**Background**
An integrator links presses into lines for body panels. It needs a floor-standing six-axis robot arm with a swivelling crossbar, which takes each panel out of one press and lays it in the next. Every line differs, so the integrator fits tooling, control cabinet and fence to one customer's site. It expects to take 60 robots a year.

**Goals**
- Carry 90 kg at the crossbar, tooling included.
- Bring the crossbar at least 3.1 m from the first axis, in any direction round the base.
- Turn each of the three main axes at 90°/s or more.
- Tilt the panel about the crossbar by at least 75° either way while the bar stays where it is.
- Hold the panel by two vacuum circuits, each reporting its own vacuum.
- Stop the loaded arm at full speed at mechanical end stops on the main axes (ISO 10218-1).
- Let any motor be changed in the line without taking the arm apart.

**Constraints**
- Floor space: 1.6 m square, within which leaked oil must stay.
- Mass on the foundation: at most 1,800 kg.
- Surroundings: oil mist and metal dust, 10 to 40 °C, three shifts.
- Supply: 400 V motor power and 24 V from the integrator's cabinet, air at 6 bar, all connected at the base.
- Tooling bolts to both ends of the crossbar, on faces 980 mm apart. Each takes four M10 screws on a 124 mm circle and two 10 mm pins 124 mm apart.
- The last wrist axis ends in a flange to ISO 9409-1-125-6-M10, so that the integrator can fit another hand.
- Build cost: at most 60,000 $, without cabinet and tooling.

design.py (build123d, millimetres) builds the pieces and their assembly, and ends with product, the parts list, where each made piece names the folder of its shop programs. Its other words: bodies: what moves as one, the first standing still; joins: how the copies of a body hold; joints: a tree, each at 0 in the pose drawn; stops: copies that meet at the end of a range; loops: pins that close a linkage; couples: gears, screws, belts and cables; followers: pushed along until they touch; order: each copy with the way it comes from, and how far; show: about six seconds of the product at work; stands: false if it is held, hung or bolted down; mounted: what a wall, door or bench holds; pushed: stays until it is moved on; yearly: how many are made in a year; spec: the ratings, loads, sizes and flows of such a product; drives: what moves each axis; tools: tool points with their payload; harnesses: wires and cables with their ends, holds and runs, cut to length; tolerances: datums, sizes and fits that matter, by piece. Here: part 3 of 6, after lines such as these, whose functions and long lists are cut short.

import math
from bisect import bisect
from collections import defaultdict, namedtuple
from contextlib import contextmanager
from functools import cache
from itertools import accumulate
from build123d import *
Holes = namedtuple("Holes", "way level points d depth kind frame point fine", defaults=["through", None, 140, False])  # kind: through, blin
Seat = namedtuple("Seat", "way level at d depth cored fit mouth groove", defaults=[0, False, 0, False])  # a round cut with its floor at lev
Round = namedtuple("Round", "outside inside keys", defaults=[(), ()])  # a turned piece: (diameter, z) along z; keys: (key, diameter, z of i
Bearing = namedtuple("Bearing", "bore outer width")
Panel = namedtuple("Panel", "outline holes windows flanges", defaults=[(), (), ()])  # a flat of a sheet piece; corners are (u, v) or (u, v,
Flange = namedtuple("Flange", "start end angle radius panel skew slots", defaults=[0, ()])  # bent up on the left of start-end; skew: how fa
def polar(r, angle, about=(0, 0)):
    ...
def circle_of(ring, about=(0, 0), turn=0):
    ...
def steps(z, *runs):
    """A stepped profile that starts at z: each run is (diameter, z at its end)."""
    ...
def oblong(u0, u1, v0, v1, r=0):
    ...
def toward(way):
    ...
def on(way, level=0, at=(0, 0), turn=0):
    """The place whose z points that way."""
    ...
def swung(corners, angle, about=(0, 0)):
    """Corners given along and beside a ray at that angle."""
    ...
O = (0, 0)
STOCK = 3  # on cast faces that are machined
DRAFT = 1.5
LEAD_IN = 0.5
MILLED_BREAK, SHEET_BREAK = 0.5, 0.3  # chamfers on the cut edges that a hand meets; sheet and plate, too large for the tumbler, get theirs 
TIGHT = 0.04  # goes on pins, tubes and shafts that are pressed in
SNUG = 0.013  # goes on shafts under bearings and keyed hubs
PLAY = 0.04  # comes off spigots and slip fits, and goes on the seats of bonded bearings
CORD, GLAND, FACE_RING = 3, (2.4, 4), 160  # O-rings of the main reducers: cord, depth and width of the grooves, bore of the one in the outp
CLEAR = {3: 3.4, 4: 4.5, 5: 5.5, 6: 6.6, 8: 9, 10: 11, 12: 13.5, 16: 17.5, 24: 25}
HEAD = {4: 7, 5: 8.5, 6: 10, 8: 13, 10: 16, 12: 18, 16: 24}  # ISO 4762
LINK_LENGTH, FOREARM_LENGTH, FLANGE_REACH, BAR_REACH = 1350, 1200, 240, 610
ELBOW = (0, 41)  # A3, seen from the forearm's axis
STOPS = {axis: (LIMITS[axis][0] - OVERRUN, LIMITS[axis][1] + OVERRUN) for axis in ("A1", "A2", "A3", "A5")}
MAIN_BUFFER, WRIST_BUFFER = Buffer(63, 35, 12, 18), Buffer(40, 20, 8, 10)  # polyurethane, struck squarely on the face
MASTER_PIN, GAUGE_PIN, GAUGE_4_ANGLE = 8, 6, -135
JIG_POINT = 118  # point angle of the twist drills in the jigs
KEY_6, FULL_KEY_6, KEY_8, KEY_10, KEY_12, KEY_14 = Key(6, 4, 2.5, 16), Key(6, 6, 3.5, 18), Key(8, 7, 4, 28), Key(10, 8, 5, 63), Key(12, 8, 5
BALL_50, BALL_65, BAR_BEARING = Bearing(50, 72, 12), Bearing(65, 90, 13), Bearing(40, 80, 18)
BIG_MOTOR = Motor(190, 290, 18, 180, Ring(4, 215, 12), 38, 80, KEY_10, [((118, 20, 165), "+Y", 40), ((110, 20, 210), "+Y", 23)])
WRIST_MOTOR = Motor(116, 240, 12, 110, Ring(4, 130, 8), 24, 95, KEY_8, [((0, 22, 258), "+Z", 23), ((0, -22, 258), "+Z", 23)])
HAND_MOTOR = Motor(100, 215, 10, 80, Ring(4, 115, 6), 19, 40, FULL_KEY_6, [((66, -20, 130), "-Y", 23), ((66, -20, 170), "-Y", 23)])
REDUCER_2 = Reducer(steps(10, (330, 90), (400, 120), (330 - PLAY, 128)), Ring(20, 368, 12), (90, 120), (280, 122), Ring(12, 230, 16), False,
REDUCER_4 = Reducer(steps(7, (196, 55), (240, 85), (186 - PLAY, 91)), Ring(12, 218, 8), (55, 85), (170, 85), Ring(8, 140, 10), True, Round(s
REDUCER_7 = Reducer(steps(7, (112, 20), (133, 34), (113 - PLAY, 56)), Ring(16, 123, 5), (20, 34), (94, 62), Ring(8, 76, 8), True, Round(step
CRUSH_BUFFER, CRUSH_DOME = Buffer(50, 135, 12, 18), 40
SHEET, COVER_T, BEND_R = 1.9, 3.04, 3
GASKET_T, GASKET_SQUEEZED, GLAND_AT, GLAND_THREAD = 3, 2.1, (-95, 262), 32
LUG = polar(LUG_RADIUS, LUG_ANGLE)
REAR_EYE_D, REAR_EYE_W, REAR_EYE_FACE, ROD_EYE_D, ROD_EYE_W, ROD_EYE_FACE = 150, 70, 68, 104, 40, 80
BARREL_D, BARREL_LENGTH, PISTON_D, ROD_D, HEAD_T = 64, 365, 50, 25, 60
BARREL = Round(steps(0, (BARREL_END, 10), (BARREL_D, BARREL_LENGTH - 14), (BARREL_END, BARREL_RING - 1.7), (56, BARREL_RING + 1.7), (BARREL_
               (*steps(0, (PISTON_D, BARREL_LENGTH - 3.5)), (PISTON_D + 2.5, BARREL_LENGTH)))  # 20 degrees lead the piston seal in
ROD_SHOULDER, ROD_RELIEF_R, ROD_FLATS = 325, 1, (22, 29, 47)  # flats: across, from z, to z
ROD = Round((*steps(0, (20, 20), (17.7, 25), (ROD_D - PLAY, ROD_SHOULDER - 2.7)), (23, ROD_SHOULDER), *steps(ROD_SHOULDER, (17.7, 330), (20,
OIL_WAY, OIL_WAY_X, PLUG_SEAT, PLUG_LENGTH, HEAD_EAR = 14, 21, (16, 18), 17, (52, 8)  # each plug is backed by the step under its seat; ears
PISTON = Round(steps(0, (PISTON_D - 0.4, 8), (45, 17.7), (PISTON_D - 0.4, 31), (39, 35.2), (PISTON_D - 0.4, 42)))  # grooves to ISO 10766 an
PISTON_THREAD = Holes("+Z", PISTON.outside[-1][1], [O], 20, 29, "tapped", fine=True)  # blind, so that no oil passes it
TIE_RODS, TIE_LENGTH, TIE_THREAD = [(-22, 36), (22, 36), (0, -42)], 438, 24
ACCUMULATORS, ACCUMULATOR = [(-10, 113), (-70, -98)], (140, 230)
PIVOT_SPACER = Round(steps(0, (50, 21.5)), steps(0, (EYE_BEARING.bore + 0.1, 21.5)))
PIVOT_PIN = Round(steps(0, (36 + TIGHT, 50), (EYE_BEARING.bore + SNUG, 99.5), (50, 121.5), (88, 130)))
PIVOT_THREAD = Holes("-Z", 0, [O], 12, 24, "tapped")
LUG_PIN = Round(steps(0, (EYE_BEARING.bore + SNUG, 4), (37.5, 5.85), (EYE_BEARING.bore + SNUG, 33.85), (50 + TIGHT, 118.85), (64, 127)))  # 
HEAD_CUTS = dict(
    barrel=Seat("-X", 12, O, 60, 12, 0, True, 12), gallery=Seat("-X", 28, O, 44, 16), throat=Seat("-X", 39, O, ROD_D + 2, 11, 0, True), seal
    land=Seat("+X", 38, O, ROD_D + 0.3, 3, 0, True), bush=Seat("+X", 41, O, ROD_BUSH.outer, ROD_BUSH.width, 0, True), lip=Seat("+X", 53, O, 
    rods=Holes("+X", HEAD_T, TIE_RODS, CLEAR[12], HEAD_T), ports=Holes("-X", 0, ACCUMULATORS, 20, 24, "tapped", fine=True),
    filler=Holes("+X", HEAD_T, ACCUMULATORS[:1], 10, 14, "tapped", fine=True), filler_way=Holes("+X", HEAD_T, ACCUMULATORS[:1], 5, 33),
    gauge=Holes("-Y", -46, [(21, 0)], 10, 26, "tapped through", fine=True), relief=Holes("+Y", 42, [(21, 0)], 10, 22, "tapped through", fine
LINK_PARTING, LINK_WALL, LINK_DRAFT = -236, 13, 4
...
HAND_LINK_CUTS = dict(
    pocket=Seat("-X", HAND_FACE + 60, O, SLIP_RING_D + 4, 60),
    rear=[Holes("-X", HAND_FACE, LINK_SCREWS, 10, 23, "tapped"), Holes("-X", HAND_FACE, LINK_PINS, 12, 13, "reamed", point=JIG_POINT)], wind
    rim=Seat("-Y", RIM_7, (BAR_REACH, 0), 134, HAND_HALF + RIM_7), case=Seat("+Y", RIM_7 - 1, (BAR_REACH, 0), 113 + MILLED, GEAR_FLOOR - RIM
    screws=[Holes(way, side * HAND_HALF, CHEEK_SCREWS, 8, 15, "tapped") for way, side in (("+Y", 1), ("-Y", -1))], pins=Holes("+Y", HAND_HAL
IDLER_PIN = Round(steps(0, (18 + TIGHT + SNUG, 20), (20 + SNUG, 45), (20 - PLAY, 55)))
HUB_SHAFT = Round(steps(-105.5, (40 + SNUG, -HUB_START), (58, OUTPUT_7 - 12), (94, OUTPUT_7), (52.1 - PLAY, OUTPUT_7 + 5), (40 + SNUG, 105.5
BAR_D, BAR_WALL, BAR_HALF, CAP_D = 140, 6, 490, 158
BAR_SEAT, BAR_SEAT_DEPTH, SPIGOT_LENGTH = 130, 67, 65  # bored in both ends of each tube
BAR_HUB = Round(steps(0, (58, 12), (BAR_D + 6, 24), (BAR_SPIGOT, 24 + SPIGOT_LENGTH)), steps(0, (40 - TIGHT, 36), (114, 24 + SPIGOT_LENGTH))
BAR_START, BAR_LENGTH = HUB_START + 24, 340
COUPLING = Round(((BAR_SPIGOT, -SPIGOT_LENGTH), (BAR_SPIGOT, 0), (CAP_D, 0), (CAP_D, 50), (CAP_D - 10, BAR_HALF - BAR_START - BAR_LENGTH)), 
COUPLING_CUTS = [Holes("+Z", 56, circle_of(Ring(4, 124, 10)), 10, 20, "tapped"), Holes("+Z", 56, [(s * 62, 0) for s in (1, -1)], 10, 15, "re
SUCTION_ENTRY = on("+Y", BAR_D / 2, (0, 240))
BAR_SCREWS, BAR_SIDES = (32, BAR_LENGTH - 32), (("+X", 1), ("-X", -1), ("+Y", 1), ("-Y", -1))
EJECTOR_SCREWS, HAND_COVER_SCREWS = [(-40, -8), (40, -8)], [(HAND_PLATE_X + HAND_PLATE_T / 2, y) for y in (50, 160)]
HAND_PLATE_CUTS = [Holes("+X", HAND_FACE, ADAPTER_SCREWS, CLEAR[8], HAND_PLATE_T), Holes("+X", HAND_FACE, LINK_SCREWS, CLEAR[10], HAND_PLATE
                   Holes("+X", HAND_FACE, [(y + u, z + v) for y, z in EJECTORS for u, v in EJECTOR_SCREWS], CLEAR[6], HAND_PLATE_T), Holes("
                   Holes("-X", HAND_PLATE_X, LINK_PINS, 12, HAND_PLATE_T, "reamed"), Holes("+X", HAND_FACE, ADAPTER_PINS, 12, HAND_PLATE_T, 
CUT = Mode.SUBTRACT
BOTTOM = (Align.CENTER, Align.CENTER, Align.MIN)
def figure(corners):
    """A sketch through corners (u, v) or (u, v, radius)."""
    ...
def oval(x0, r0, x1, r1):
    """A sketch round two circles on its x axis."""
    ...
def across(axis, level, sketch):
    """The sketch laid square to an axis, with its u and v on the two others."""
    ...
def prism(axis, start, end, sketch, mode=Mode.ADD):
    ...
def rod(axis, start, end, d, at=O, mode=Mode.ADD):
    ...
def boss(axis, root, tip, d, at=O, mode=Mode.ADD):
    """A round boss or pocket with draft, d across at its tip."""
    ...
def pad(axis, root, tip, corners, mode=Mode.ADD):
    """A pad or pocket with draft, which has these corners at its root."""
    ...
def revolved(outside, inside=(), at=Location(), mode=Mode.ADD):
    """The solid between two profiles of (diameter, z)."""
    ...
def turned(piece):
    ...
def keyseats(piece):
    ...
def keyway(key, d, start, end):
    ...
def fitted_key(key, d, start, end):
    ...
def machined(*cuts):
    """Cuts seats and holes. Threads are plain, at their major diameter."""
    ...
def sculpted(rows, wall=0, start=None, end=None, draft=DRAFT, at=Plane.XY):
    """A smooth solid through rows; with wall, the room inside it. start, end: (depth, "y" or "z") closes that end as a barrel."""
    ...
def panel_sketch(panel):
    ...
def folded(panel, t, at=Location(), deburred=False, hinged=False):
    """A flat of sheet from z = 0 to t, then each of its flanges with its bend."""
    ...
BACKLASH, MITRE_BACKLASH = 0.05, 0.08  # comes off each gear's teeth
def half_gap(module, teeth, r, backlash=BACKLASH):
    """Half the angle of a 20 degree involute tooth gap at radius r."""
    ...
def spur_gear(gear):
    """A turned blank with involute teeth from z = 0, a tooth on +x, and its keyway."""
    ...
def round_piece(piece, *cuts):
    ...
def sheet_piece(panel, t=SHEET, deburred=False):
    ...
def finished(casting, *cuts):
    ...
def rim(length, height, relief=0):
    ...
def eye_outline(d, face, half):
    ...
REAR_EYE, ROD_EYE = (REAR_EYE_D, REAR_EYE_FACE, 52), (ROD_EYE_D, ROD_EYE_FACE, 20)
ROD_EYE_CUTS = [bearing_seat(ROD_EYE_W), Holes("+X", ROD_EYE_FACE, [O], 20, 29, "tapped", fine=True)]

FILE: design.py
def make_rod_eye():
    with BuildPart() as part:
        prism("Y", -ROD_EYE_W / 2, ROD_EYE_W / 2, eye_outline(*ROD_EYE))
        machined(ROD_EYE_CUTS)
    return part.part


def head_outline():
    with BuildSketch() as sketch:
        add(figure(oblong(-46, 42, -54, 54)))
        for at in ACCUMULATORS:
            end = Vector(at) + Vector(at).normalized() * HEAD_EAR[1]
            SlotCenterPoint(end / 2, end, HEAD_EAR[0])
        fillet([v for v in sketch.vertices() if math.hypot(v.X, v.Y) < 80], 6)
    return sketch.sketch


def oil_ways():
    """The plug's seat and the drilling behind it, from each ear's end to the cylinder."""
    reach, ports = HEAD_EAR[0] / 2 + HEAD_EAR[1], [Vector(0, *at) for at in ACCUMULATORS]
    mouths = [Pos(OIL_WAY_X, 0, 0) * Plane(port + port.normalized() * reach, z_dir=port).location for port in ports]
    return [(Holes("+Z", 0, [O], *PLUG_SEAT, "blind", at, JIG_POINT), Holes("+Z", 0, [O], OIL_WAY, round(port.length + reach) - 20, "through", at)) for port, at in zip(ports, mouths)]


def make_cylinder_head():
    with BuildPart() as part:
        prism("X", 0, HEAD_T, head_outline())
        machined(HEAD_CUTS, oil_ways())
    return part.part


def make_cylinder_barrel():
    return round_piece(BARREL)

def make_piston_rod():
    flats, start, end = ROD_FLATS
    with BuildPart() as part:
        turned(ROD)
        fillet(part.edges().filter_by(GeomType.CIRCLE).group_by(SortBy.RADIUS)[0], ROD_RELIEF_R)
        for side in (1, -1):
            prism("Z", start, end, figure(oblong(side * flats / 2, side * ROD_D, -ROD_D, ROD_D)), CUT)
    return part.part


def make_piston():
    return round_piece(PISTON, PISTON_THREAD)


def make_tie_rod():
    return round_piece(Round(steps(0, (12, TIE_LENGTH))))


def make_pivot_pin():
    return round_piece(PIVOT_PIN, PIVOT_THREAD)


def make_pivot_spacer():
    return round_piece(PIVOT_SPACER)


def make_lug_pin():
    return round_piece(LUG_PIN)


# Link arm
LINK_PLANE = Plane((0, 0, 0), (0, 0, 1), (0, 1, 0))


def notch(angle, side, grown=0):
    back, far = side * (NOTCH_BACK - STOCK + 2.5 * grown), NOTCH_R[1] + grown
    return swung([(150, back), (far, back, 6), (far, -side * 110), (150, -side * 110)], angle, LINK_TOP)


def recess(floor, d, at, radius):
    """A round room with draft in the link's inner side, filleted at its floor."""
    with BuildPart() as part:
        boss("Y", -60, floor, d, at)
        fillet(part.edges().sort_by(Axis.Y)[0], radius)
    return part.part


def seat_passes(cutter):
    """From where to where a cutter runs along each buffer's seat."""
    return [swung([(r, side * (NOTCH_BACK - cutter / 2)) for r in (NOTCH_R[0] - 20, NOTCH_R[1] - 6)], angle, LINK_TOP) for angle, side in NOTCHES]


SEAT_CUTTER = 15.875


@cache
def link_skin():
    with BuildPart() as part:
        add(sculpted(LINK_ROWS, start=(200, "z"), end=(180, "z"), draft=LINK_DRAFT, at=LINK_PLANE))
        for line, top in ((LINK_BEAD, -96), (LINK_CREASE, -106)):
            with BuildSketch() as rib:
                SlotArc(Edge.make_three_point_arc(*line), 18)
            extrude(across("Y", -130, rib.sketch), top + 130, dir=(0, 1, 0), taper=LINK_DRAFT)
        pad("Y", -190, NOTCH_TOP, [(-130, 1200), (-130, 1105, 20), (-60, 1050, 40), (60, 1050, 40), (130, 1105, 20), (130, 1200)])
        for angle, side in NOTCHES:
            pad("Y", NOTCH_FLOOR, -120, notch(angle, side), CUT)
        add(recess(-198, 656, SHOULDER_RECESS_AT, SHOULDER_FILLET), mode=CUT)  # room for the reducers
        add(recess(NOTCH_FLOOR, 528, (0, LINK_LENGTH + 80), ELBOW_FILLET), mode=CUT)
        boss("Y", -215, -195 + STOCK, 322)
        boss("Y", -215, -188, 26, LINK_LUG)
        boss("Y", -215, -205 + STOCK, 272, LINK_TOP)
        for tip in (-191, EAR_FACE - STOCK):
            boss("Y", LINK_PARTING, tip, EAR_D - 2 * abs(tip - LINK_PARTING) * math.tan(math.radians(DRAFT)), LUG)
        for tip in (-199, -258):
            for nose in NOSES:
                pad("Y", LINK_PARTING, tip, nose)
        for tip in (LINK_PARTING + 24, LINK_PARTING - 10):
            pad("Y", LINK_PARTING, tip, swung([(165, -24), (STOP_3_R + 14, -13, 10), (STOP_3_R + 14, 13, 10), (165, 24)], STOP_3_ANGLE, LINK_TOP))
        boss("Y", -250, CAP_FACE - STOCK, 288, LINK_TOP)
        for at in LINK_CUTS["clip"].points:
            boss("Y", -262, -288, 36, at)
        boss("Y", -300, -238, 304, mode=CUT)
        boss("Y", -180, -204, 120, mode=CUT)
    return part.part


@cache
def link_room():
    x, z, width, length = LINK_WINDOW
    with BuildPart() as part:
        add(sculpted(LINK_ROWS[1:8], LINK_WALL, draft=LINK_DRAFT, at=LINK_PLANE))
        split(bisect_by=Plane.XY.offset(110))
        add(recess(-212, 690, SHOULDER_RECESS_AT, SHOULDER_FILLET + LINK_WALL), mode=CUT)
        for rib in LINK_RIBS:
            prism("Y", -300, -60, figure(oblong(rib - LINK_RIB_T / 2, rib + LINK_RIB_T / 2, *LINK_RIB_Z, 5)), CUT)
        rod("Y", -300, -60, 340, mode=CUT)
        rod("Y", ELBOW_FLOOR, -60, 560, (0, LINK_LENGTH + 80), CUT)
        for angle, side in NOTCHES:
            prism("Y", NOTCH_FLOOR - LINK_WALL, -120, figure(notch(angle, side, LINK_WALL)), CUT)
        rod("Y", -284, -238, 290, LINK_TOP)
        rod("Y", CAP_FACE - STOCK, -237, 236, LINK_TOP)
        rod("Y", -240, -205 + STOCK, 64, LINK_TOP)
        prism("Y", -300, -240, figure(oblong(x - width / 2, x + width / 2, z - length / 2, z + length / 2, 40)))
    return part.part


def make_link_arm():
    with BuildPart() as part:
        add(link_skin())
        add(link_room(), mode=CUT)
        with BuildSketch() as seats:
            for start, end in seat_passes(SEAT_CUTTER):
                SlotCenterPoint((Vector(start) + Vector(end)) / 2, end, SEAT_CUTTER)
        prism("Y", NOTCH_FLOOR + 2, NOTCH_TOP + 1, seats.sketch, CUT)
        machined(LINK_CUTS)
    return part.part


def disc_cover(d, t, screws):
    with BuildPart() as part:
        rod("Z", 0, t, d)
        machined(Holes("+Z", t, circle_of(screws), CLEAR[screws.thread], t))
    return part.part


def make_elbow_cap():
    return disc_cover(284, COVER_T, CAP_SCREWS)


def make_cable_tube_a3():
    return round_piece(TUBE_3)


def make_tube_liner_a3():
    return round_piece(LINER_3)


def make_stop_post():
    return round_piece(STOP_POST, POST_CUTS)


def make_centre_gear_a3():
    return spur_gear(WHEEL_3)


def make_pinion_a3():
    return spur_gear(PINION_3)


def make_motor_sleeve():
    with BuildPart() as part:
        turned(SLEEVE_3)
        keyway(SLEEVE_KEYWAY, 30, 0, SLEEVE_3.outside[-1][1])
    return part.part


# Forearm
ARM_PLANE = Plane((0, 0, 0), (1, 0, 0), (0, -1, 0))
ARM_SECTIONS = [(x, z0, z1, -y1, -y0, n) for x, y0, y1, z0, z1, n in ARM_ROWS]


def rear_outline(inset=0):
    y0, y1, z0, z1, r = REAR_FLANGE
    return figure(oblong(y0 + inset, y1 - inset, z0 + inset, z1 - inset, r - inset))


@cache
def forearm_skin():
    x, z = MOTOR_3_AT
    with BuildPart() as part:
        add(sculpted(ARM_SECTIONS, at=ARM_PLANE))
        prism("X", ARM_REAR - STOCK, ARM_REAR + 28, rear_outline())
        revolved(((216, 455), (ARM_NOSE_D, 475), (ARM_NOSE_D, ARM_FRONT + STOCK)), at=on("+X"))
        boss("Y", 0, ELBOW_FACE - STOCK, ELBOW_D, ELBOW)
        boss("Y", 0, ELBOW_FACE - STOCK, 100, POST_AT)
        pad("Y", -60, ELBOW_FACE + 2, swung(oblong(150, STOP_3_R - 20, -30, 30), STOP_3_ANGLE, ELBOW))
        boss("Y", ELBOW_FACE - 2 * STOCK, ARM_CUTS["post"].level - STOCK, 50, POST_AT, CUT)
        extrude(across("Y", 0, figure(oblong(x - 82, x + 82, z - 82, z + 82, 28))), MOTOR_3_Y - 1, dir=(0, 1, 0))
        boss("Y", 100, MOTOR_3_Y + STOCK, 192, MOTOR_3_AT)
        boss("Y", CARRIER_Y, MOTOR_3_Y + STOCK, ARM_CUTS["motor_3"].d - 2 * STOCK, MOTOR_3_AT, CUT)  # the motor's pad is cast evenly thick
        for at in CARRIER_SCREWS:
            boss("Y", 50, CARRIER_Y + STOCK, 34, at)
        boss("Y", 50, 122, 52, PLUG_BOSS)
        pad("Y", 0, 2 * NOSE_BOSS[1], oblong(NOSE_BOSS[0] - 22, NOSE_BOSS[0] + 22, 92, 134, 8))
        for at in HOOD_SCREWS:
            boss("Z", 150, HOOD_Z[1] + STOCK, 24, at)
            boss("Z", -150, HOOD_Z[0] - STOCK, 24, at)
    return part.part


@cache
def forearm_room():
    with BuildPart() as part:
        add(sculpted(ARM_SECTIONS, ARM_WALL, at=ARM_PLANE))
        split(bisect_by=Plane.YZ.offset(ARM_REAR + 25))
        split(bisect_by=Plane.YZ.offset(ARM_FRONT - 34), keep=Keep.BOTTOM)
        prism("X", ARM_REAR - STOCK, ARM_REAR + 27, rear_outline(24))
        for at in PULLEY_ROOMS:
            rod("X", ARM_REAR, -237, 88, at)
        prism("X", -233, -221, figure(oblong(-200, 200, -45, 45)), CUT)  # web for the outer shaft's bearing
        revolved(steps(-241, (108, -218), (94, -203)), at=on("+X"), mode=CUT)  # its boss is stepped inside and out, as thin as the web
        rod("Y", -140, -72, 350, ELBOW, CUT)
        rod("Y", -140, -42, 298, ELBOW, CUT)
        for y, d in ((-36, 76), (-32, 56)):  # for the pinion's bearing and seal
            rod("Y", -50, y, d, MOTOR_3_AT, CUT)
        rod("Y", -140, -22, 100, POST_AT, CUT)
        rod("Y", 98, 200, 196, MOTOR_3_AT, CUT)
        rod("Y", MOTOR_3_Y - ARM_WALL, 200, 228, MOTOR_3_AT, CUT)
        revolved(steps(-250, (BALL_65.outer - 2 * STOCK, ARM_CUTS["bearing"].level - STOCK), (GUARD.outer - 2 * STOCK, -195)), at=on("+X"))
        rod("X", ARM_FRONT - 40, ARM_FRONT + STOCK, 90)
        rod("Y", 90, MOTOR_3_Y + 20, 96, MOTOR_3_AT)
        rod("Y", -60, -30, 76, ELBOW)
        rod("Y", -130, -58, 274, ELBOW)
    return part.part


def make_forearm():
    with BuildPart() as part:
        add(forearm_skin())
        add(forearm_room(), mode=CUT)
        split(bisect_by=Plane.YZ.offset(ARM_REAR))
        machined(ARM_CUTS)
        rear, *_, front = part.faces().filter_by(Plane.YZ).sort_by(Axis.X)
        elbow = part.edges().filter_by_position(Axis.Y, ELBOW_FACE - 0.01, ELBOW_FACE + 0.01).filter_by(GeomType.CIRCLE).filter_by(lambda edge: abs(edge.radius - ELBOW_D / 2) < 1)
        chamfer([*rear.outer_wire().edges(), *front.outer_wire().edges(), *elbow], MILLED_BREAK)
    return part.part


def make_motor_plate():
    with BuildPart() as part:
        prism("X", -MOTOR_PLATE_T, 0, rear_outline())
        chamfer(part.edges().filter_by(Plane.YZ), MILLED_BREAK)
        machined(PLATE_CUTS)
    return part.part


EXTENSION_CUTS = [Holes("+Z", 23, ARM_CUTS["front_screws"].points, 25, 3, "flat"), Holes("-Z", 0, ARM_CUTS["front_screws"].points, CLEAR[12], 23), Holes("-Z", 0, NOSE_PINS, 12, 13, "reamed"),
                  Holes("+Z", EXTENSION_LENGTH, circle_of(REDUCER_4.rim), 8, 18, "tapped"), Holes("+Z", 0, [O], GAUGE_PIN, 8, "reamed", Rot(0, 0, GAUGE_4_ANGLE) * on("+Y", EXTENSION[-1][0] / 2, (0, EXTENSION_LENGTH - 12)), JIG_POINT)]
EXTENSION_SPIGOT, EXTENSION_SEAT, EXTENSION_BORE = (100 - 2 * PLAY, 6), (186 + PLAY, 8), 80


def extension_room():
    return plain(((EXTENSION_BORE, -EXTENSION_SPIGOT[1] - STOCK), (EXTENSION_BORE, EXTENSION_ROOM[0][1]), *EXTENSION_ROOM))


def make_arm_extension():
    (d, length), (seat, depth) = EXTENSION_SPIGOT, EXTENSION_SEAT
    with BuildPart() as part:
        revolved(((d - 2 * LEAD_IN, -length), (d, LEAD_IN - length), (d, 0), *EXTENSION))
        add(extension_room(), mode=CUT)
        rod("Z", EXTENSION_LENGTH - depth, EXTENSION_LENGTH, seat, mode=CUT)
        machined(EXTENSION_CUTS)
    return part.part


def long_shaft(shaft):
    with BuildPart() as part:
        revolved(shaft.outside, shaft.inside)
        keyseats(shaft)
    return part.part


def make_outer_shaft():
    return long_shaft(SHAFT_4)


def make_middle_shaft():
    return long_shaft(SHAFT_5)


def make_inner_shaft():
    return long_shaft(SHAFT_6)


def tube(d, bore, length):
    with BuildPart() as part:
        revolved(steps(0, (d, length)), steps(0, (bore, length)))
    return part.part


def make_shaft_guard():
    return round_piece(GUARD_TUBE)


def make_guide_tube_a4():
    return long_shaft(GUIDE_4)


def make_guide_tube_a6():
    return long_shaft(GUIDE_6)


HOLDER_CUTS = Holes("-Z", 0, circle_of(HOLDER_SCREWS), CLEAR[5], 8)


def make_cable_holder():
    return round_piece(HOLDER, HOLDER_CUTS)


def hood_panel(upper):
    """A shell of the hood: the flat side beside the seam, then the rolled shoulder, then the ear. u runs forward from the rear edge."""
    at = lambda x: x - HOOD_REAR
    flat_from = HOOD_Y[1] - HOOD_R
    screws = [(at(x), flat_from - y, CLEAR[8]) for x, y in HOOD_SCREWS]
    if upper:
        side, top = HOOD_Z[1] - HOOD_R - HOOD_SEAM - 2, flat_from - HOOD_Y[0]
        ear = Panel([(0, 0), (at(-250), 0), (at(-215), 25, 30), (at(-225), 100, 30), (at(-345), top, 60), (130, top, 40)], screws)
        vent = (30, oblong(at(-685), at(-600), -17, 17, 16))
        return Panel([(0, 0), (at(-515), 0), (at(-420), side), (0, side)], [(at(x), z - HOOD_SEAM - 2, CLEAR[5]) for x, z in RAIL_SCREWS if z > HOOD_SEAM], (), [Flange((0, side), (at(-420), side), 90, HOOD_R, ear, 170, [vent])])
    side = HOOD_SEAM - 2 - HOOD_Z[0] - HOOD_R
    ear = Panel([(0, 0), (at(-245), 0), (at(-228), 14, 14), (at(-240), 92, 30), (at(-380), 132, 60), (0, 132)], screws + [(at(x), flat_from - y, CLEAR[5]) for x, y in SKIRT_SCREWS])
    return Panel([(0, 0), (at(-518), 0), (at(-570), side), (0, side)], [(at(x), HOOD_SEAM - 2 - z, CLEAR[5]) for x, z in RAIL_SCREWS if z < HOOD_SEAM], (), [Flange((0, side), (at(-570), side), -90, HOOD_R, ear, 325)])


def make_upper_hood():
    return sheet_piece(hood_panel(True), COVER_T, deburred=True)


def make_lower_hood():
    return sheet_piece(hood_panel(False), COVER_T, deburred=True)


def make_hood_skirt():
    return sheet_piece(SKIRT, COVER_T)


RAIL_THREADS = Holes("+Z", RAIL_T, RAIL_SCREWS, 5, RAIL_T, "tapped through")
RAIL = Panel(oblong(HOOD_REAR + 5, -545, HOOD_SEAM - 22, HOOD_SEAM + 22, 5))


def make_hood_rail():
    return finished(sheet_piece(RAIL, RAIL_T), RAIL_THREADS)


def in_hose_box(x, z):
    """A place on the forearm's side, in the frame of the tilted box."""
    tilt = math.radians(HOSE_BOX_TILT)
    return x * math.cos(tilt) - (z - HOSE_BOX_Z) * math.sin(tilt), x * math.sin(tilt) + (z - HOSE_BOX_Z) * math.cos(tilt)


def carrier_panel():
    """Upright on the forearm's side bosses, with a shelf bent in under the box."""
    radius = 5
    top, (rear, middle, front) = -CARRIER_T - radius, [in_hose_box(*at) for at in CARRIER_SCREWS]
    outline = [(-165, top), (350, top), (345, -70), (middle[0] + 45, middle[1]), (front[0] + 40, front[1] - 12, 12), (front[0] + 5, front[1] - 42, 12), (middle[0] - 50, middle[1] - 22, 20),
               (175, -120, 30), (150, -48, 30), (-80, -48, 25), (rear[0] + 45, rear[1] - 26, 20), (rear[0] - 25, rear[1] - 26, 20)]
    shelf = Panel(oblong(0, 515, 0, 50), [(x + 165, CARRIER_Y - radius - y, CLEAR[8]) for x, y in HOSE_BOX_SCREWS])
    return Panel(outline, [(*at, CLEAR[10]) for at in (rear, middle, front)], (), [Flange((-165, top), (350, top), 90, radius, shelf)])


def make_box_carrier():
    return sheet_piece(carrier_panel(), CARRIER_T, deburred=True)


def steady_outline():
    """A finger that follows the forearm round to an eye, where the user clamps the hose that comes with the tooling."""
    with BuildSketch() as sketch:
        with BuildLine() as path:
            CenterArc(O, 134, -66, 72)
        SlotArc(path.edge(), 18)
        add(figure(oblong(130, CARRIER_Y, -10, 44)))
        with Locations(polar(148, -66)):
            Circle(25)
            Circle(5.5, mode=CUT)
    return sketch.sketch


def make_hose_steady():
    with BuildPart() as part:
        extrude(steady_outline(), STEADY_T)
    return part.part


BOX_OUTLINE = [(*corner, HOSE_BOX_R) for corner in HOSE_BOX]
BOX_LID = Panel(BOX_OUTLINE, [(*at, CLEAR[6]) for at in circle_of(DRUM_SCREWS, DRUM_AT, 90)])


def box_floor_panel():
    holes = [(*at, CLEAR[8]) for at in HOSE_BOX_SCREWS + GUARD_SCREWS] + [(*at, CLEAR[6]) for at in circle_of(DRUM_SCREWS, DRUM_AT, 90)] + [(*at, BULKHEAD + 1) for at in (MANIFOLD_AT, OUTLET_AT)]
    return Panel(BOX_OUTLINE, [*holes, (*BOX_PLUG, 44)])


def make_hose_box_floor():
    return sheet_piece(box_floor_panel(), deburred=True)


def box_wall_panel():
    """One strip, bent round the floor from its seam; u runs down from the rim."""
    (x, y), high = HOSE_BOX_SEAM, HOSE_BOX_DEPTH - SHEET
    corners = [Vector(p) for p in ((x, y), *HOSE_BOX[-1:], *HOSE_BOX[:-1], (x + 0.5, y))]
    runs = [b - a for a, b in zip(corners, corners[1:])]
    angles, panel = [0, *(a.get_angle(b) for a, b in zip(runs, runs[1:])), 0], None
    for run, before, after in list(zip(runs, angles, angles[1:]))[::-1]:
        length = run.length - HOSE_BOX_R * (math.tan(math.radians(before / 2)) + math.tan(math.radians(after / 2)))
        panel = Panel(oblong(0, high, 0, length), flanges=[Flange((0, length), (high, length), after, HOSE_BOX_R - SHEET, panel)] if panel else ())
    return panel


def make_hose_box_wall():
    return sheet_piece(box_wall_panel())


def make_hose_box_lid():
    return sheet_piece(BOX_LID, deburred=True)


def guard_panel():
    """An angle round the box's front edge, with a window for the hose that comes with the tooling."""
    x = HOSE_BOX[4][0] + 8
    front = Panel([(0, 0), (120, 0), (120, 116, 15), (0, 116, 15)], (), [oblong(30, 90, 30, 90, 25)])
    return Panel([(440, 170, 8), (x, 170), (x, 290), (440, 290, 8)], [(*at, CLEAR[8]) for at in GUARD_SCREWS], (), [Flange((x, 290), (x, 170), 90, 5, front)])


def make_hose_guide():
    return sheet_piece(guard_panel(), CARRIER_T)


DRUM_CUTS = [Holes(way, z, circle_of(DRUM_SCREWS, O, 90), 6, 18, "tapped") for way, z in (("-Z", 0), ("+Z", DRUM.outside[-1][1]))]


def make_hose_drum():
    return round_piece(DRUM, DRUM_CUTS)


# Wrist
def belt_case(inset=0):
    return oval(CROSS_5, BELT_CASE[0] - inset, 0, BELT_CASE[1] - inset)


@cache
def fork_skin():
    with BuildPart() as part:
        add(sculpted(FORK_ROWS, end=(74, "y")))
        revolved(((FORK_NECK_D, FORK_REAR - 5 - STOCK), (FORK_NECK_D, -371), (180, -360)), at=on("+X"))
        loft([across("Y", y, belt_case(inset)).face() for y, inset in ((COVER_FACE - STOCK, 0), (-106, 1.5), (CHEEKS[0] + 1, 13))], ruled=True)
        boss("Y", 130, CAP_Y + STOCK, 116)
        boss("Y", 130, CAP_Y, 20, MASTER_5)
        boss("Z", 60, HAND_HOLE_Z, 58, HAND_HOLE)
    return part.part


def fork_slot():
    with BuildPart() as part:
        prism("Z", -130, 130, figure([(CROTCH, CHEEKS[0], 45), (150, CHEEKS[0]), (150, CHEEKS[1]), (CROTCH, CHEEKS[1], 70)]))
        flank = swung([(STOP_5_AT[0] + u, STOP_5_PAD + WRIST_BUFFER.height) for u in (28, -23)], STOPS["A5"][1])
        prism("Y", STOP_5_AT[1] - 25, STOP_5_AT[1] + 25, figure([*flank, *((x, -z) for x, z in flank[::-1])]), CUT)
        for side in (1, -1):  # room for the swing housing's nose
            prism("Y", -50, 55, figure([(CROTCH + 3, side * 51), (CROTCH - 24, side * 87), (CROTCH + 3, side * 87)]))
    return part.part


@cache
def fork_room():
    """The gear room, and the cable way through the thin cheek."""
    with BuildPart() as cable_way:
        prism("Z", -22, 22, figure([(-250, 40), (-250, 60), (-150, 138, 80), (-95, 164, 80), (0, 164), (0, 139), (-60, 139), (-125, 126, 70), (-166, 85, 50), (-172, 60), (-172, 40)]))
        fillet(cable_way.edges().filter_by(Axis.X).group_by(Axis.Y)[-1], 14)
    with BuildPart() as part:
        prism("X", FORK_REAR + 39, CROTCH - 9, figure(oblong(-47, 72, -54, 54, 14)))
        rod("X", FORK_REAR - 5 - STOCK, FORK_REAR + 45, NECK_BORE - 2 * STOCK)
        for side in (1, -1):
            prism("Y", -120, -30, figure(oblong(CROSS_5, CROTCH - 14, side * 32, side * 50, 8)))
        add(cable_way.part)
        (x0, x1), (y0, y1) = PARTITION_X, PARTITION_Y
        prism("Z", -60, 60, figure([(x0, y0, 4), (CROTCH, y0), (CROTCH, y1), (x1, y1), (x1, 90), (x0, 90)]), CUT)
        eye = FORK_EYE * panel_sketch(Panel([(-60, -19), (19, -19, 18), (19, 19, 18), (-60, 19)], [(0, 0, 22)]))
        extrude(eye, 14, dir=-Plane(FORK_EYE).z_dir, mode=CUT)
        rod("Z", 50, HAND_HOLE_Z, 44, HAND_HOLE)
        rod("Y", 139, CAP_Y + STOCK, 82)
        rod("Y", CHEEKS[1] - 5, 145, 64)
    return part.part


def belt_room():
    with BuildPart() as part:
        prism("Y", COVER_FACE - STOCK, -135, belt_case(BELT_RIM))
        rod("Y", -140, -115, 184)
        rod("Y", -120, CHEEKS[0] + 5, 150)
    return part.part

def make_fork():
    with BuildPart() as part:
        add(fork_skin())
        for room in (fork_slot(), fork_room(), belt_room()):
            add(room, mode=CUT)
        split(bisect_by=Plane.XZ.offset(-COVER_FACE), keep=Keep.BOTTOM)
        machined(FORK_CUTS, FORK_JIG_CUTS)
    return part.part


COVER_CUTS = [Holes("+Z", 8, COVER_SCREWS, CLEAR[5], 8), Holes("+Z", 8, COVER_SCREWS, 9.5, 1, "flat")]


def belt_cover_skin():
    with BuildPart() as part:
        loft([(Pos(0, 0, z) * belt_case(inset)).face() for z, inset in ((-STOCK, 0), (8, 0.4))])
        loft([(Pos(0, 0, z) * oval(CROSS_5 + x, BELT_CASE[0] - rear, 0, BELT_CASE[1] - front)).face() for z, x, rear, front in ((8, 0, 12.5, 12.5), (18, 6, 13, 15), (30, 32, 13.5, 24), (38, 70, 18, 46))])
    return part.part


def belt_cover_room():
    with BuildPart() as part:
        loft([(Pos(0, 0, z) * oval(CROSS_5 + x, BELT_CASE[0] - rear, 0, BELT_CASE[1] - front)).face() for z, x, rear, front in ((-STOCK, 0, 18, 18), (9, 0, 19, 19), (24, 44, 19.5, 27), (31, 82, 20, 44))], ruled=True)
    return part.part


def make_belt_cover():
    with BuildPart() as part:
        add(belt_cover_skin())
        add(belt_cover_room(), mode=CUT)
        split(bisect_by=Plane.XY)
        machined(COVER_CUTS)
    return part.part


def make_side_cap():
    return disc_cover(114, COVER_T, SIDE_CAP_SCREWS)


RETAINER = Panel(oblong(CROSS_5 - 44, CROSS_6 + 44, -28, 28, 26), [(x, 0, 37) for x in (CROSS_5, CROSS_6)] + [(*at, CLEAR[5]) for at in RETAINER_SCREWS])


def make_bearing_retainer():
    with BuildPart() as part:
        folded(RETAINER, COVER_T)
        machined(RETAINER_TAIL)
        revolved(((RETAINER_TAIL.d, (RETAINER_TAIL.d - SUNK_HEAD) / 2), (SUNK_HEAD, 0)), at=on("+Z", COVER_T, *RETAINER_TAIL.points), mode=CUT)
    return part.part


def mitre_blank(bore):
    """The apex of the cones is the origin. The teeth are stub teeth, 0.8 module above the pitch cone."""
    pitch, lift = MITRE_MODULE * MITRE_TEETH / 2, 0.8 * MITRE_MODULE * math.sqrt(0.5)
    tip, tip_z = pitch + lift, pitch - lift
    outside = ((2 * tip * MITRE_FRONT / tip_z, MITRE_FRONT), (2 * tip, tip_z), (2 * tip, tip_z + 1), (2 * (tip + tip_z + 1 - MITRE_BACK), MITRE_BACK), *steps(MITRE_BACK, (MITRE_HUBS[bore], MITRE_HUB)))
    return Round(outside, steps(MITRE_FRONT, (bore - TIGHT / 2, MITRE_HUB)))


def mitre_gap(size=1):
    """The three arcs of a tooth gap on +x, at the heel (size 1) or nearer the apex: flank, full-radius root, flank."""
    cone = MITRE_MODULE * MITRE_TEETH / 2 * math.sqrt(2)
    flank = [polar(r, half_gap(MITRE_MODULE, MITRE_TEETH * math.sqrt(2), r, MITRE_BACKLASH), (-cone, 0)) for r in (cone + k * MITRE_MODULE for k in (1.1, 0.15, -0.72))]
    other = [(h, -u) for h, u in flank]
    heel = Plane(Vector(1, 0, 1).normalized() * cone, (1, 0, -1), (1, 0, 1))
    return [Edge.make_three_point_arc(*(heel.from_local_coords(p) * size for p in arc)) for arc in (flank, (flank[2], (flank[2][0] - 0.86 * flank[2][1], 0), other[2]), other[::-1])]


def mitre_gear(bore):
    tool = Solid.make_loft([Wire([*arcs, Edge.make_line(arcs[2] @ 1, arcs[0] @ 0)]) for arcs in (mitre_gap(0.7), mitre_gap(1.1))], ruled=True)
    with BuildPart() as part:
        turned(mitre_blank(bore))
        with PolarLocations(0, MITRE_TEETH, HALF_TOOTH):  # the keyway lies under a tooth
            add(tool, mode=CUT)
        keyway(KEY_6, bore, MITRE_FRONT, MITRE_HUB)
    return part.part


def make_mitre_gear_20():
    return mitre_gear(20)


def make_mitre_gear_35():
    return mitre_gear(35)


def make_mitre_gear_50():
    return mitre_gear(50)


def make_neck_plate():
    return round_piece(NECK_PLATE, NECK_HOLES)


def make_bearing_bell():
    level, start = BELL_FLAT
    with BuildPart() as part:
        turned(BELL)
        prism("X", -NECK_BORE, level, figure(oblong(-NECK_BORE, NECK_BORE, start, 0)), CUT)
        machined(BELL_HOLES)
    return part.part


def make_cross_shaft_a5():
    return round_piece(CROSS_SHAFT_5)


def make_cross_shaft_a6():
    return round_piece(CROSS_SHAFT_6)


def make_centre_shaft():
    return round_piece(CENTRE_SHAFT)


def make_quill():
    return round_piece(QUILL)


def make_journal():
    return round_piece(JOURNAL)


@cache
def swing_skin():
    with BuildPart() as part:
        add(sculpted(SWING_ROWS, start=(92, "y")))
        revolved(((160, 132), (190, 145), (190, SWING_FACE + STOCK)), at=on("+X"))
        boss("Y", -30, -75 - STOCK, 148)
        boss("Y", 60, 119, 100)
        boss("Y", 60, 119, 20, MASTER_5)
        for side in (1, -1):
            boss("Z", side * 70, side * STOP_5_PAD, WRIST_BUFFER.d + 4, STOP_5_AT)
    return part.part


@cache
def swing_room():
    with BuildPart() as part:
        prism("Y", -47, 92, figure(oblong(-66, 75, -56, 56, 26)))
        revolved(((92, 50), (124, 95), (124, SWING_FACE + STOCK)), at=on("+X"))
        prism("X", 18, 30, figure(oblong(-18, 18, -70, 70)), CUT)  # bridge for the guide tube
        rod("Y", 80, 119, 44)
        rod("Y", -75 - STOCK, -40, 30)
    return part.part


def make_swing_housing():
    with BuildPart() as part:
        add(swing_skin())
        add(swing_room(), mode=CUT)
        machined(SWING_CUTS)
    return part.part


def make_bearing_sleeve():
    return round_piece(BEARING_SLEEVE)


def make_input_shaft_a6():
    return round_piece(INPUT_6)


def make_tool_flange():
    return round_piece(TOOL_FLANGE, FLANGE_CUTS, FLANGE_GAUGE)


# Hand
def make_hand_adapter():
    return round_piece(ADAPTER, ADAPTER_CUTS)


def hand_plate_outline():
    return panel_sketch(Panel(HAND_PLATE, [(*O, HAND_LINK_CUTS["pocket"].d)]))


def make_hand_plate():
    with BuildPart() as part:
        prism("X", HAND_PLATE_X, HAND_FACE, hand_plate_outline())
        chamfer([edge for side in part.faces().filter_by(Plane.YZ) for edge in side.outer_wire().edges()], SHEET_BREAK)
        machined(HAND_PLATE_CUTS)
    return part.part


def hand_outline(start):
    with BuildSketch() as sketch:
        add(figure([(start, -HAND_R, 4), (BAR_REACH, -HAND_R), (BAR_REACH, HAND_R), (start, HAND_R, 4)]))
        with Locations((BAR_REACH, 0)):
            Circle(HAND_R)
    return sketch.sketch


GEAR_POCKETS = [Seat("+Y", GEAR_FLOOR, (x, 0), d, HAND_HALF - GEAR_FLOOR) for x, d in ((PINION_X, 80), (IDLER_X, 105), (BAR_REACH, 116))]
CHEEK_START = 372


def make_hand_link():
    with BuildPart() as part:
        prism("Y", -HAND_HALF, HAND_HALF, hand_outline(HAND_FACE))
        chamfer(part.edges().filter_by(Plane.XZ), MILLED_BREAK)
        machined(GEAR_POCKETS, HAND_LINK_CUTS)
    return part.part


def cheek_cuts(driven):
    """The inner face is z = 0."""
    cuts = [Holes("+Z", CHEEK_T, CHEEK_SCREWS, CLEAR[8], CHEEK_T), Holes("+Z", CHEEK_T, CHEEK_SCREWS, 15, 10, "flat")]
    if not driven:
        return cuts + [Seat("-Z", CHEEK_T, (BAR_REACH, 0), 60, CHEEK_T), Seat("-Z", CHEEK_T - 6, (PINION_X, 0), 96, CHEEK_T - 6)]
    return cuts + [Seat("-Z", CHEEK_T, (BAR_REACH, 0), 72, CHEEK_T), Seat("-Z", BAR_BEARING.width, (BAR_REACH, 0), BAR_BEARING.outer, BAR_BEARING.width, 72, True), Holes("-Z", 0, CHEEK_PINS, 8, 10, "reamed"),
                   Seat("-Z", CHEEK_T, (PINION_X, 0), 80 + PLAY, CHEEK_T, 0, True), Holes("-Z", 0, [(IDLER_X, 0)], 20, 12, "reamed"), Holes("+Z", CHEEK_T, circle_of(GEARBOX_SCREWS, (PINION_X, 0)), 8, 16, "tapped"),
                   Holes("+X", BAR_REACH + HAND_R, [(0, CHEEK_T / 2)], GAUGE_PIN, 8, "reamed", point=JIG_POINT)]


def cheek(driven):
    with BuildPart() as part:
        prism("Z", 0, CHEEK_T, hand_outline(CHEEK_START))
        chamfer(part.edges().filter_by(Plane.XY), MILLED_BREAK)
        machined(cheek_cuts(driven))
    return part.part


def make_drive_cheek():
    return cheek(True)


def make_plain_cheek():
    return cheek(False)


def make_pinion_a7():
    return spur_gear(PINION_7)


def make_idler_a7():
    return spur_gear(IDLER_7)


def make_wheel_a7():
    return spur_gear(WHEEL_7)


def make_idler_pin():
    return round_piece(IDLER_PIN)


HUB_SHAFT_CUTS = [Holes(way, z, [O], 12, 26, "tapped") for way, z in (("-Z", HUB_SHAFT.outside[0][1]), ("+Z", HUB_SHAFT.outside[-1][1]))]
HUB_SHAFT_CUTS += [Holes("-Z", OUTPUT_7 - 12, circle_of(REDUCER_7.hub), 8, 12, "tapped through")]


def make_hub_shaft():
    return round_piece(HUB_SHAFT, HUB_SHAFT_CUTS)


def bar_threads(z):
    return [Holes(way, side * BAR_SEAT / 2, [(0, z)], 8, 10, "tapped through") for way, side in BAR_SIDES]


HUB_THREADS, COUPLING_THREADS = bar_threads(BAR_HUB.outside[-2][1] + BAR_SCREWS[0]), bar_threads(-BAR_SCREWS[0])
HUB_GAUGE = Holes("+X", BAR_HUB.outside[2][0] / 2, [(0, 18)], GAUGE_PIN, 8, "reamed", point=JIG_POINT)


def make_bar_hub():
    with BuildPart() as part:
        turned(BAR_HUB)
        keyway(KEY_12, 40, 0, BAR_HUB.inside[1][1])
        machined(HUB_THREADS, HUB_GAUGE)
    return part.part


END_WASHER = Bearing(CLEAR[12], 72, 6.35)


def make_end_washer():
    return tube(END_WASHER.outer, END_WASHER.bore, END_WASHER.width)


BAR_CUTS = [Holes(way, side * BAR_D / 2, [(0, z) for z in BAR_SCREWS], 8.4, BAR_WALL + 1) for way, side in BAR_SIDES]
SUCTION_HOLE = Holes("+Z", 0, [O], 22, BAR_WALL + 2, "through", SUCTION_ENTRY)


def make_crossbar_tube():
    return finished(plain(steps(0, (BAR_D, BAR_LENGTH)), steps(0, (BAR_SEAT, BAR_SEAT_DEPTH), (BAR_D - 2 * BAR_WALL, BAR_LENGTH - BAR_SEAT_DEPTH), (BAR_SEAT, BAR_LENGTH))), BAR_CUTS, SUCTION_HOLE)


def make_tooling_coupling():
    return round_piece(COUPLING, COUPLING_CUTS, COUPLING_THREADS)


def hand_cover_panel():
    """Over the swivel gearbox: u along the hand, v along the bar."""
    x0, x1, y0, y1 = HAND_PLATE_X - 14, 420, 20, 192
    return Panel([(x0, y0, 8), (x1, y0, 8), (x1, y1 - 30, 12), (372, y1), (x0, y1)], [(*at, CLEAR[5]) for at in HAND_COVER_SCREWS], [oblong(312, 346, 80, 165, 16)], [Flange((x0, y1), (372, y1), 90, 12, rim(372 - x0, 70, 10))])


def make_hand_cover():
    return sheet_piece(hand_cover_panel(), COVER_T)


# Bought parts
def hex_socket(across_flats, top, depth):
    with BuildSketch() as sketch:
        RegularPolygon(across_flats / 2, 6, major_radius=False)
    prism("Z", top - depth, top, sketch.sketch, CUT)


def hexagon(across_flats, start, end):
    with BuildSketch() as sketch:
        RegularPolygon(across_flats / 2, 6, major_radius=False)
    prism("Z", start, end, sketch.sketch)


def cap_screw(d, length):
    with BuildPart() as part:
        revolved(((d - 1.2, -length), (d, 0.6 - length), (d, 0), (HEAD[d], 0), (HEAD[d], 0.9 * d), (0.88 * HEAD[d], d)))
        hex_socket({4: 3, 5: 4, 6: 5, 8: 6, 10: 8, 12: 10, 16: 14}[d], d, 0.55 * d)
    return part.part


def button_screw(d, length):
    head = {3: 5.7, 5: 9.5, 6: 10.5, 8: 14}[d]
    with BuildPart() as part:
        revolved(((0.8 * d, -length), (d, 0.6 - length), (d, 0), (head, 0), (head, 0.08 * d), (0.85 * head, 0.28 * d), (0.5 * head, 0.55 * d)))
        hex_socket({3: 2, 5: 3, 6: 4, 8: 5}[d], 0.55 * d, 0.35 * d)
    return part.part


def countersunk_screw(d, length):
    with BuildPart() as part:
        revolved(((0.8 * d, -length), (d, 0.4 - length), (d, (d - SUNK_HEAD) / 2), (SUNK_HEAD, 0)))
        hex_socket({4: 2.5}[d], 0, 0.4 * d)
    return part.part


def hex_bolt(d, length):
    with BuildPart() as part:
        rod("Z", -length, 0, d)
        hexagon({6: 10, 8: 13, 24: 36}[d], 0, {6: 4, 8: 5.3, 24: 15}[d])
    return part.part


def nut(d):
    across_flats, height = {6: (10, 5.2), 8: (13, 6.8), 12: (18, 10.8), BULKHEAD: (27, 8), GLAND_THREAD: (36, 5)}[d]
    with BuildPart() as part:
        hexagon(across_flats, 0, height)
        rod("Z", 0, height, d, mode=CUT)
    return part.part


def plain(outside, inside=()):
    with BuildPart() as part:
        revolved(outside, inside)
    return part.part


WASHERS = {8: Bearing(8.4, 16, 1.6), 10: Bearing(10.5, 20, 2), 12: Bearing(13, 24, 2.5)}  # ISO 7089


def washer(d):
    return tube(WASHERS[d].outer, WASHERS[d].bore, WASHERS[d].width)


def buffer(b):
    return plain((*steps(-b.stud, (b.thread, 0), (b.d, b.height - 4)), (b.d - 6, b.height)))


def make_crush_buffer():
    b = CRUSH_BUFFER
    with BuildPart() as part:
        with Locations((0, 0, b.height - CRUSH_DOME)):
            Sphere(CRUSH_DOME, rotation=(0, 90, 0))
        rod("Z", b.height - 12, b.height + 1, b.d, mode=Mode.INTERSECT)
        revolved(steps(-b.stud, (b.thread, 0), (b.d, 8), (b.d - 6, b.height - 12)))
    return part.part


def dowel(d, length):
    return plain(((d - 1, 0), (d, 1.5), (d, length - 1.5), (d - 1, length)))


def diamond_pin(pin):
    """A round shank, then a head with its lands on the x axis and four flats at 30 degrees to it."""
    head = pin.d - pin.play
    reach = math.sqrt(head ** 2 - pin.land ** 2) / 2 + pin.land / 2 / math.tan(math.radians(30))
    half = reach * math.tan(math.radians(30))
    with BuildPart() as part:
        revolved(((head, pin.shank), (head, pin.length - 1.5), (head - 1, pin.length)))
        prism("Z", pin.shank, pin.length, figure([(reach, 0), (0, half), (-reach, 0), (0, -half)]), Mode.INTERSECT)
        revolved(((pin.d - 1, 0), (pin.d + pin.tight, 1.5), (pin.d + pin.tight, pin.shank)))
    return part.part


def parallel_key(key):
    """Lies on x = 0, along z."""
    with BuildPart() as part:
        with BuildSketch(Plane.YZ):
            SlotOverall(key.length, key.width, rotation=90)
        extrude(amount=key.height)
    return part.part


def set_screw(d, length):
    with BuildPart() as part:
        revolved(((d - 1.2, -length), (d, 0.6 - length), (d, 0)))
        hex_socket(d / 2, 0, 0.45 * d)
    return part.part


def o_ring(bore, cord):
    with BuildPart() as part:
        Torus((bore + cord) / 2, cord / 2)
    return part.part


def ball_track(b, gap):
    d = (b.bore + b.outer) / 2 + gap
    return steps(0, (d, (b.width - gap) / 3), (d + 3, (2 * b.width + gap) / 3), (d, b.width))


def inner_ring(b):
    return plain(ball_track(b, -0.1), steps(0, (b.bore, b.width)))


def outer_ring(b):
    return plain(steps(0, (b.outer, b.width)), ball_track(b, 0))


def needle_cage(b):
    return tube((b.bore + b.outer) / 2 - 0.1, b.bore, b.width)


def drawn_cup(b):
    return tube(b.outer + TIGHT, (b.bore + b.outer) / 2, b.width)


def bush(b):
    return tube(b.outer + 2 * TIGHT, b.bore + PLAY, b.width)


def sealing_ring(b):
    return tube(b.outer, b.bore + 0.2, b.width)


def shaft_seal(b):
    return plain(steps(0, (b.outer, b.width)), ((b.outer - 5, 0), (b.outer - 5, b.width - 2.5), (b.bore + 6, b.width - 2.5), (b.bore + 5, 2), (b.bore - 0.8, 3), (b.bore + 3, b.width)))


def rotor_profile(motor, gap=0):
    """Shaft, magnet rotor and brake disc."""
    return steps(-motor.reach, *[(d + gap, round(f * motor.length) + side * gap / 2) for d, f, side in ((motor.shaft + SNUG, 0.15, -1), (motor.side // 2, 0.6, 1), (motor.shaft, 0.7, -1), (motor.side * 2 // 3, 0.74, 1), (motor.shaft, 0.92, 1))])


def motor_case(motor):
    half, corner = motor.side / 2, motor.bolts.circle / 2 - HEAD[motor.bolts.thread] / 2 - 3

    def octagon(less):
        with BuildSketch() as sketch:
            Rectangle(motor.side - 6 - less, motor.side - 6 - less)
            Rectangle(2 * corner - less, 2 * corner - less, rotation=45, mode=Mode.INTERSECT)
        return sketch.sketch

    with BuildPart() as part:
        prism("Z", 0, motor.flange, figure(oblong(-half, half, -half, half, motor.side // 10)))
        rod("Z", -4, 0, motor.spigot - PLAY)
        if motor is BIG_MOTOR:  # it closes an oil room
            revolved(steps(-3.4, (motor.spigot, -0.6)), steps(-3.4, (motor.spigot - 3, -0.6)), mode=CUT)
        for start, end, less in ((0, 0.6, 0), (0.6, 0.62, 4), (0.62, 0.9, 0), (0.9, 1, motor.side // 5)):
            prism("Z", round(start * motor.length), round(end * motor.length), octagon(less))
        for (x, y, z), way, thread in motor.sockets:
            with Locations(Plane((x, y, z), z_dir=-toward(way))):
                Cylinder(thread / 2 + 1.5, 34, align=BOTTOM)
            if x:
                rod("X", half - 8, x, 24, (0, z))
        machined(Holes("+Z", motor.flange, circle_of(motor.bolts), motor.bolts.thread + 2 * MOTOR_SHIFT if motor is WRIST_MOTOR else CLEAR[motor.bolts.thread], motor.flange))
        revolved(rotor_profile(motor, 0.1), mode=CUT)
    return part.part


def motor_rotor(motor):
    with BuildPart() as part:
        revolved(rotor_profile(motor))
        fitted_key(motor.key, motor.shaft, 3 - motor.reach, -12)
    return part.part


def case_ring(reducer):
    """Floor diameter and middle of the groove in a main reducer's spigot."""
    d, z = reducer.case[-1]
    return round(d) - 2 * GLAND[0], z - 4


def reducer_case(reducer):
    with BuildPart() as part:
        revolved(reducer.case, steps(reducer.case[0][1], (reducer.carrier[0] + 0.06, reducer.case[-1][1])))
        if not reducer.through:
            d, z = case_ring(reducer)
            revolved(steps(z - GLAND[1] / 2, (d + 2 * CORD, z + GLAND[1] / 2)), steps(z - GLAND[1] / 2, (d, z + GLAND[1] / 2)), mode=CUT)
        machined(Holes("+Z", reducer.rim_z[1], circle_of(reducer.rim), CLEAR[reducer.rim.thread], reducer.rim_z[1] - reducer.rim_z[0]))
    return part.part


def reducer_carrier(reducer):
    (d, length), thread = reducer.carrier, reducer.hub.thread
    with BuildPart() as part:
        turned(Round(steps(0, (d - PLAY, length)), steps(0, (reducer.input.outside[0][0] + 0.1, length))))
        rod("Z", 39.95, 50.05, reducer.input.outside[0][0] + 12.1, mode=CUT)
        if reducer.through:
            machined(Holes("+Z", length, circle_of(reducer.hub), CLEAR[thread], length), Holes("+Z", length, circle_of(reducer.hub), HEAD[thread] + 2, thread + 1))
        else:
            machined(Holes("-Z", 0, circle_of(reducer.hub), thread, 2 * thread))
            revolved(steps(0, (FACE_RING + 2 * GLAND[1], GLAND[0])), steps(0, (FACE_RING, GLAND[0])), mode=CUT)
        if reducer is REDUCER_2:  # no cable passes, and a cap shuts its middle
            rod("Z", 2, 8, reducer.input.outside[0][0] + 1)
    return part.part


def reducer_input(reducer):
    """A stepped input carries a gear on its key; a plain one takes a keyed shaft."""
    (d, start), (_, end) = reducer.input.outside[-2:]
    with BuildPart() as part:
        turned(reducer.input)
        revolved(steps(40, (reducer.input.outside[0][0] + 12, 50)), steps(40, (reducer.input.outside[0][0] - 1, 50)))  # its bearing
        if len(reducer.input.outside) > 2:
            fitted_key(reducer.key, d, start, end - 1)
        else:
            keyway(reducer.key, reducer.input.inside[0][0], start, end)
    return part.part


def make_swivel_gearbox_case():
    with BuildPart() as part:
        prism("Z", 0, 12, figure(oblong(-58, 58, -58, 58, 10)))
        revolved(steps(-6, (80 - PLAY, 0), (108, GEARBOX_LENGTH)))
        prism("Z", GEARBOX_LENGTH - 18, GEARBOX_LENGTH, figure(oblong(-52, 52, -52, 52, 26)))
        revolved(steps(-6, (30.1, 10), (70.1, 60), (40.1, GEARBOX_LENGTH - 7.95), (34, GEARBOX_LENGTH - 5), (HAND_MOTOR.spigot, GEARBOX_LENGTH)), mode=CUT)
        machined(Holes("+Z", 12, circle_of(GEARBOX_SCREWS), CLEAR[8], 12), Holes("+Z", GEARBOX_LENGTH, circle_of(HAND_MOTOR.bolts), 6, 18))
    return part.part

def make_swivel_gearbox_output():
    with BuildPart() as part:
        revolved(steps(-52, (25 + 2 * SNUG, -15), (30, 10.05), (70, 59.95)))
        fitted_key(KEY_8, 25, -50, -18)
    return part.part


def make_swivel_gearbox_input():
    with BuildPart() as part:
        revolved(steps(60.05, (40, GEARBOX_LENGTH - 8)), steps(60.05, (HAND_MOTOR.shaft + PLAY, GEARBOX_LENGTH - 8)))
        keyway(HAND_MOTOR.key, HAND_MOTOR.shaft, 60, GEARBOX_LENGTH)
    return part.part


def tip_radius(teeth):
    return teeth * BELT_PITCH / math.tau - BELT_CORD


def pulley_sketch(teeth):
    with BuildSketch() as sketch:
        Circle(tip_radius(teeth))
        with PolarLocations(tip_radius(teeth) - 0.8, teeth):
            Circle(2.5, mode=CUT)
    return sketch.sketch


def pulley(bore):
    """It has one flange, at z = 0, so that its belt slides on from the other side."""
    teeth, key = PULLEYS[bore]
    with BuildPart() as part:
        extrude(pulley_sketch(teeth), PULLEY_WIDTH)
        rod("Z", 0, 3, 2 * tip_radius(teeth) + 7)
        rod("Z", 0, PULLEY_WIDTH, bore - TIGHT / 2, mode=CUT)
        keyway(key, bore, 0, PULLEY_WIDTH)
    return part.part


def belt(*wheels):
    """Round wheels (centre, radius), counterclockwise. It has teeth on its free runs only"""
    pairs = list(zip(wheels, wheels[1:] + wheels[:1]))
    normals = [math.degrees(math.atan2(b[1] - a[1], b[0] - a[0]) - math.acos((ra - rb) / math.dist(a, b))) for (a, ra), (b, rb) in pairs]
    with BuildPart() as part:
        with BuildSketch(Plane.XY.offset((PULLEY_WIDTH - BELT_WIDTH) / 2)):
            for grown, mode in ((BELT_BACK, Mode.ADD), (0, CUT)):
                with BuildLine():
                    for ((a, ra), (b, rb)), before, normal in zip(pairs, normals[-1:] + normals, normals):
                        CenterArc(a, ra + grown, before, (normal - before) % 360)
                        Line(polar(ra + grown, normal, a), polar(rb + grown, normal, b))
                make_face(mode=mode)
            for ((a, ra), (b, rb)), normal in zip(pairs, normals):
                run = math.dist(polar(ra, normal, a), polar(rb, normal, b))
                with Locations(*swung([(ra - 0.6, v) for v in range(3 * BELT_PITCH, round(run) - 3 * BELT_PITCH, BELT_PITCH)], normal, a)):
                    Circle(2.4)
        extrude(amount=BELT_WIDTH)
    return part.part


def make_motor_belt():
    return belt((O, tip_radius(SHAFT_TEETH)), ((MOTOR_CENTRES, 0), tip_radius(MOTOR_TEETH)))


def fork_belt(axis):
    return belt(((FORK_BELTS[axis][0], 0), FORK_PULLEY_R), (O, FORK_PULLEY_R), (ROLLERS[axis], ROLLER_R))
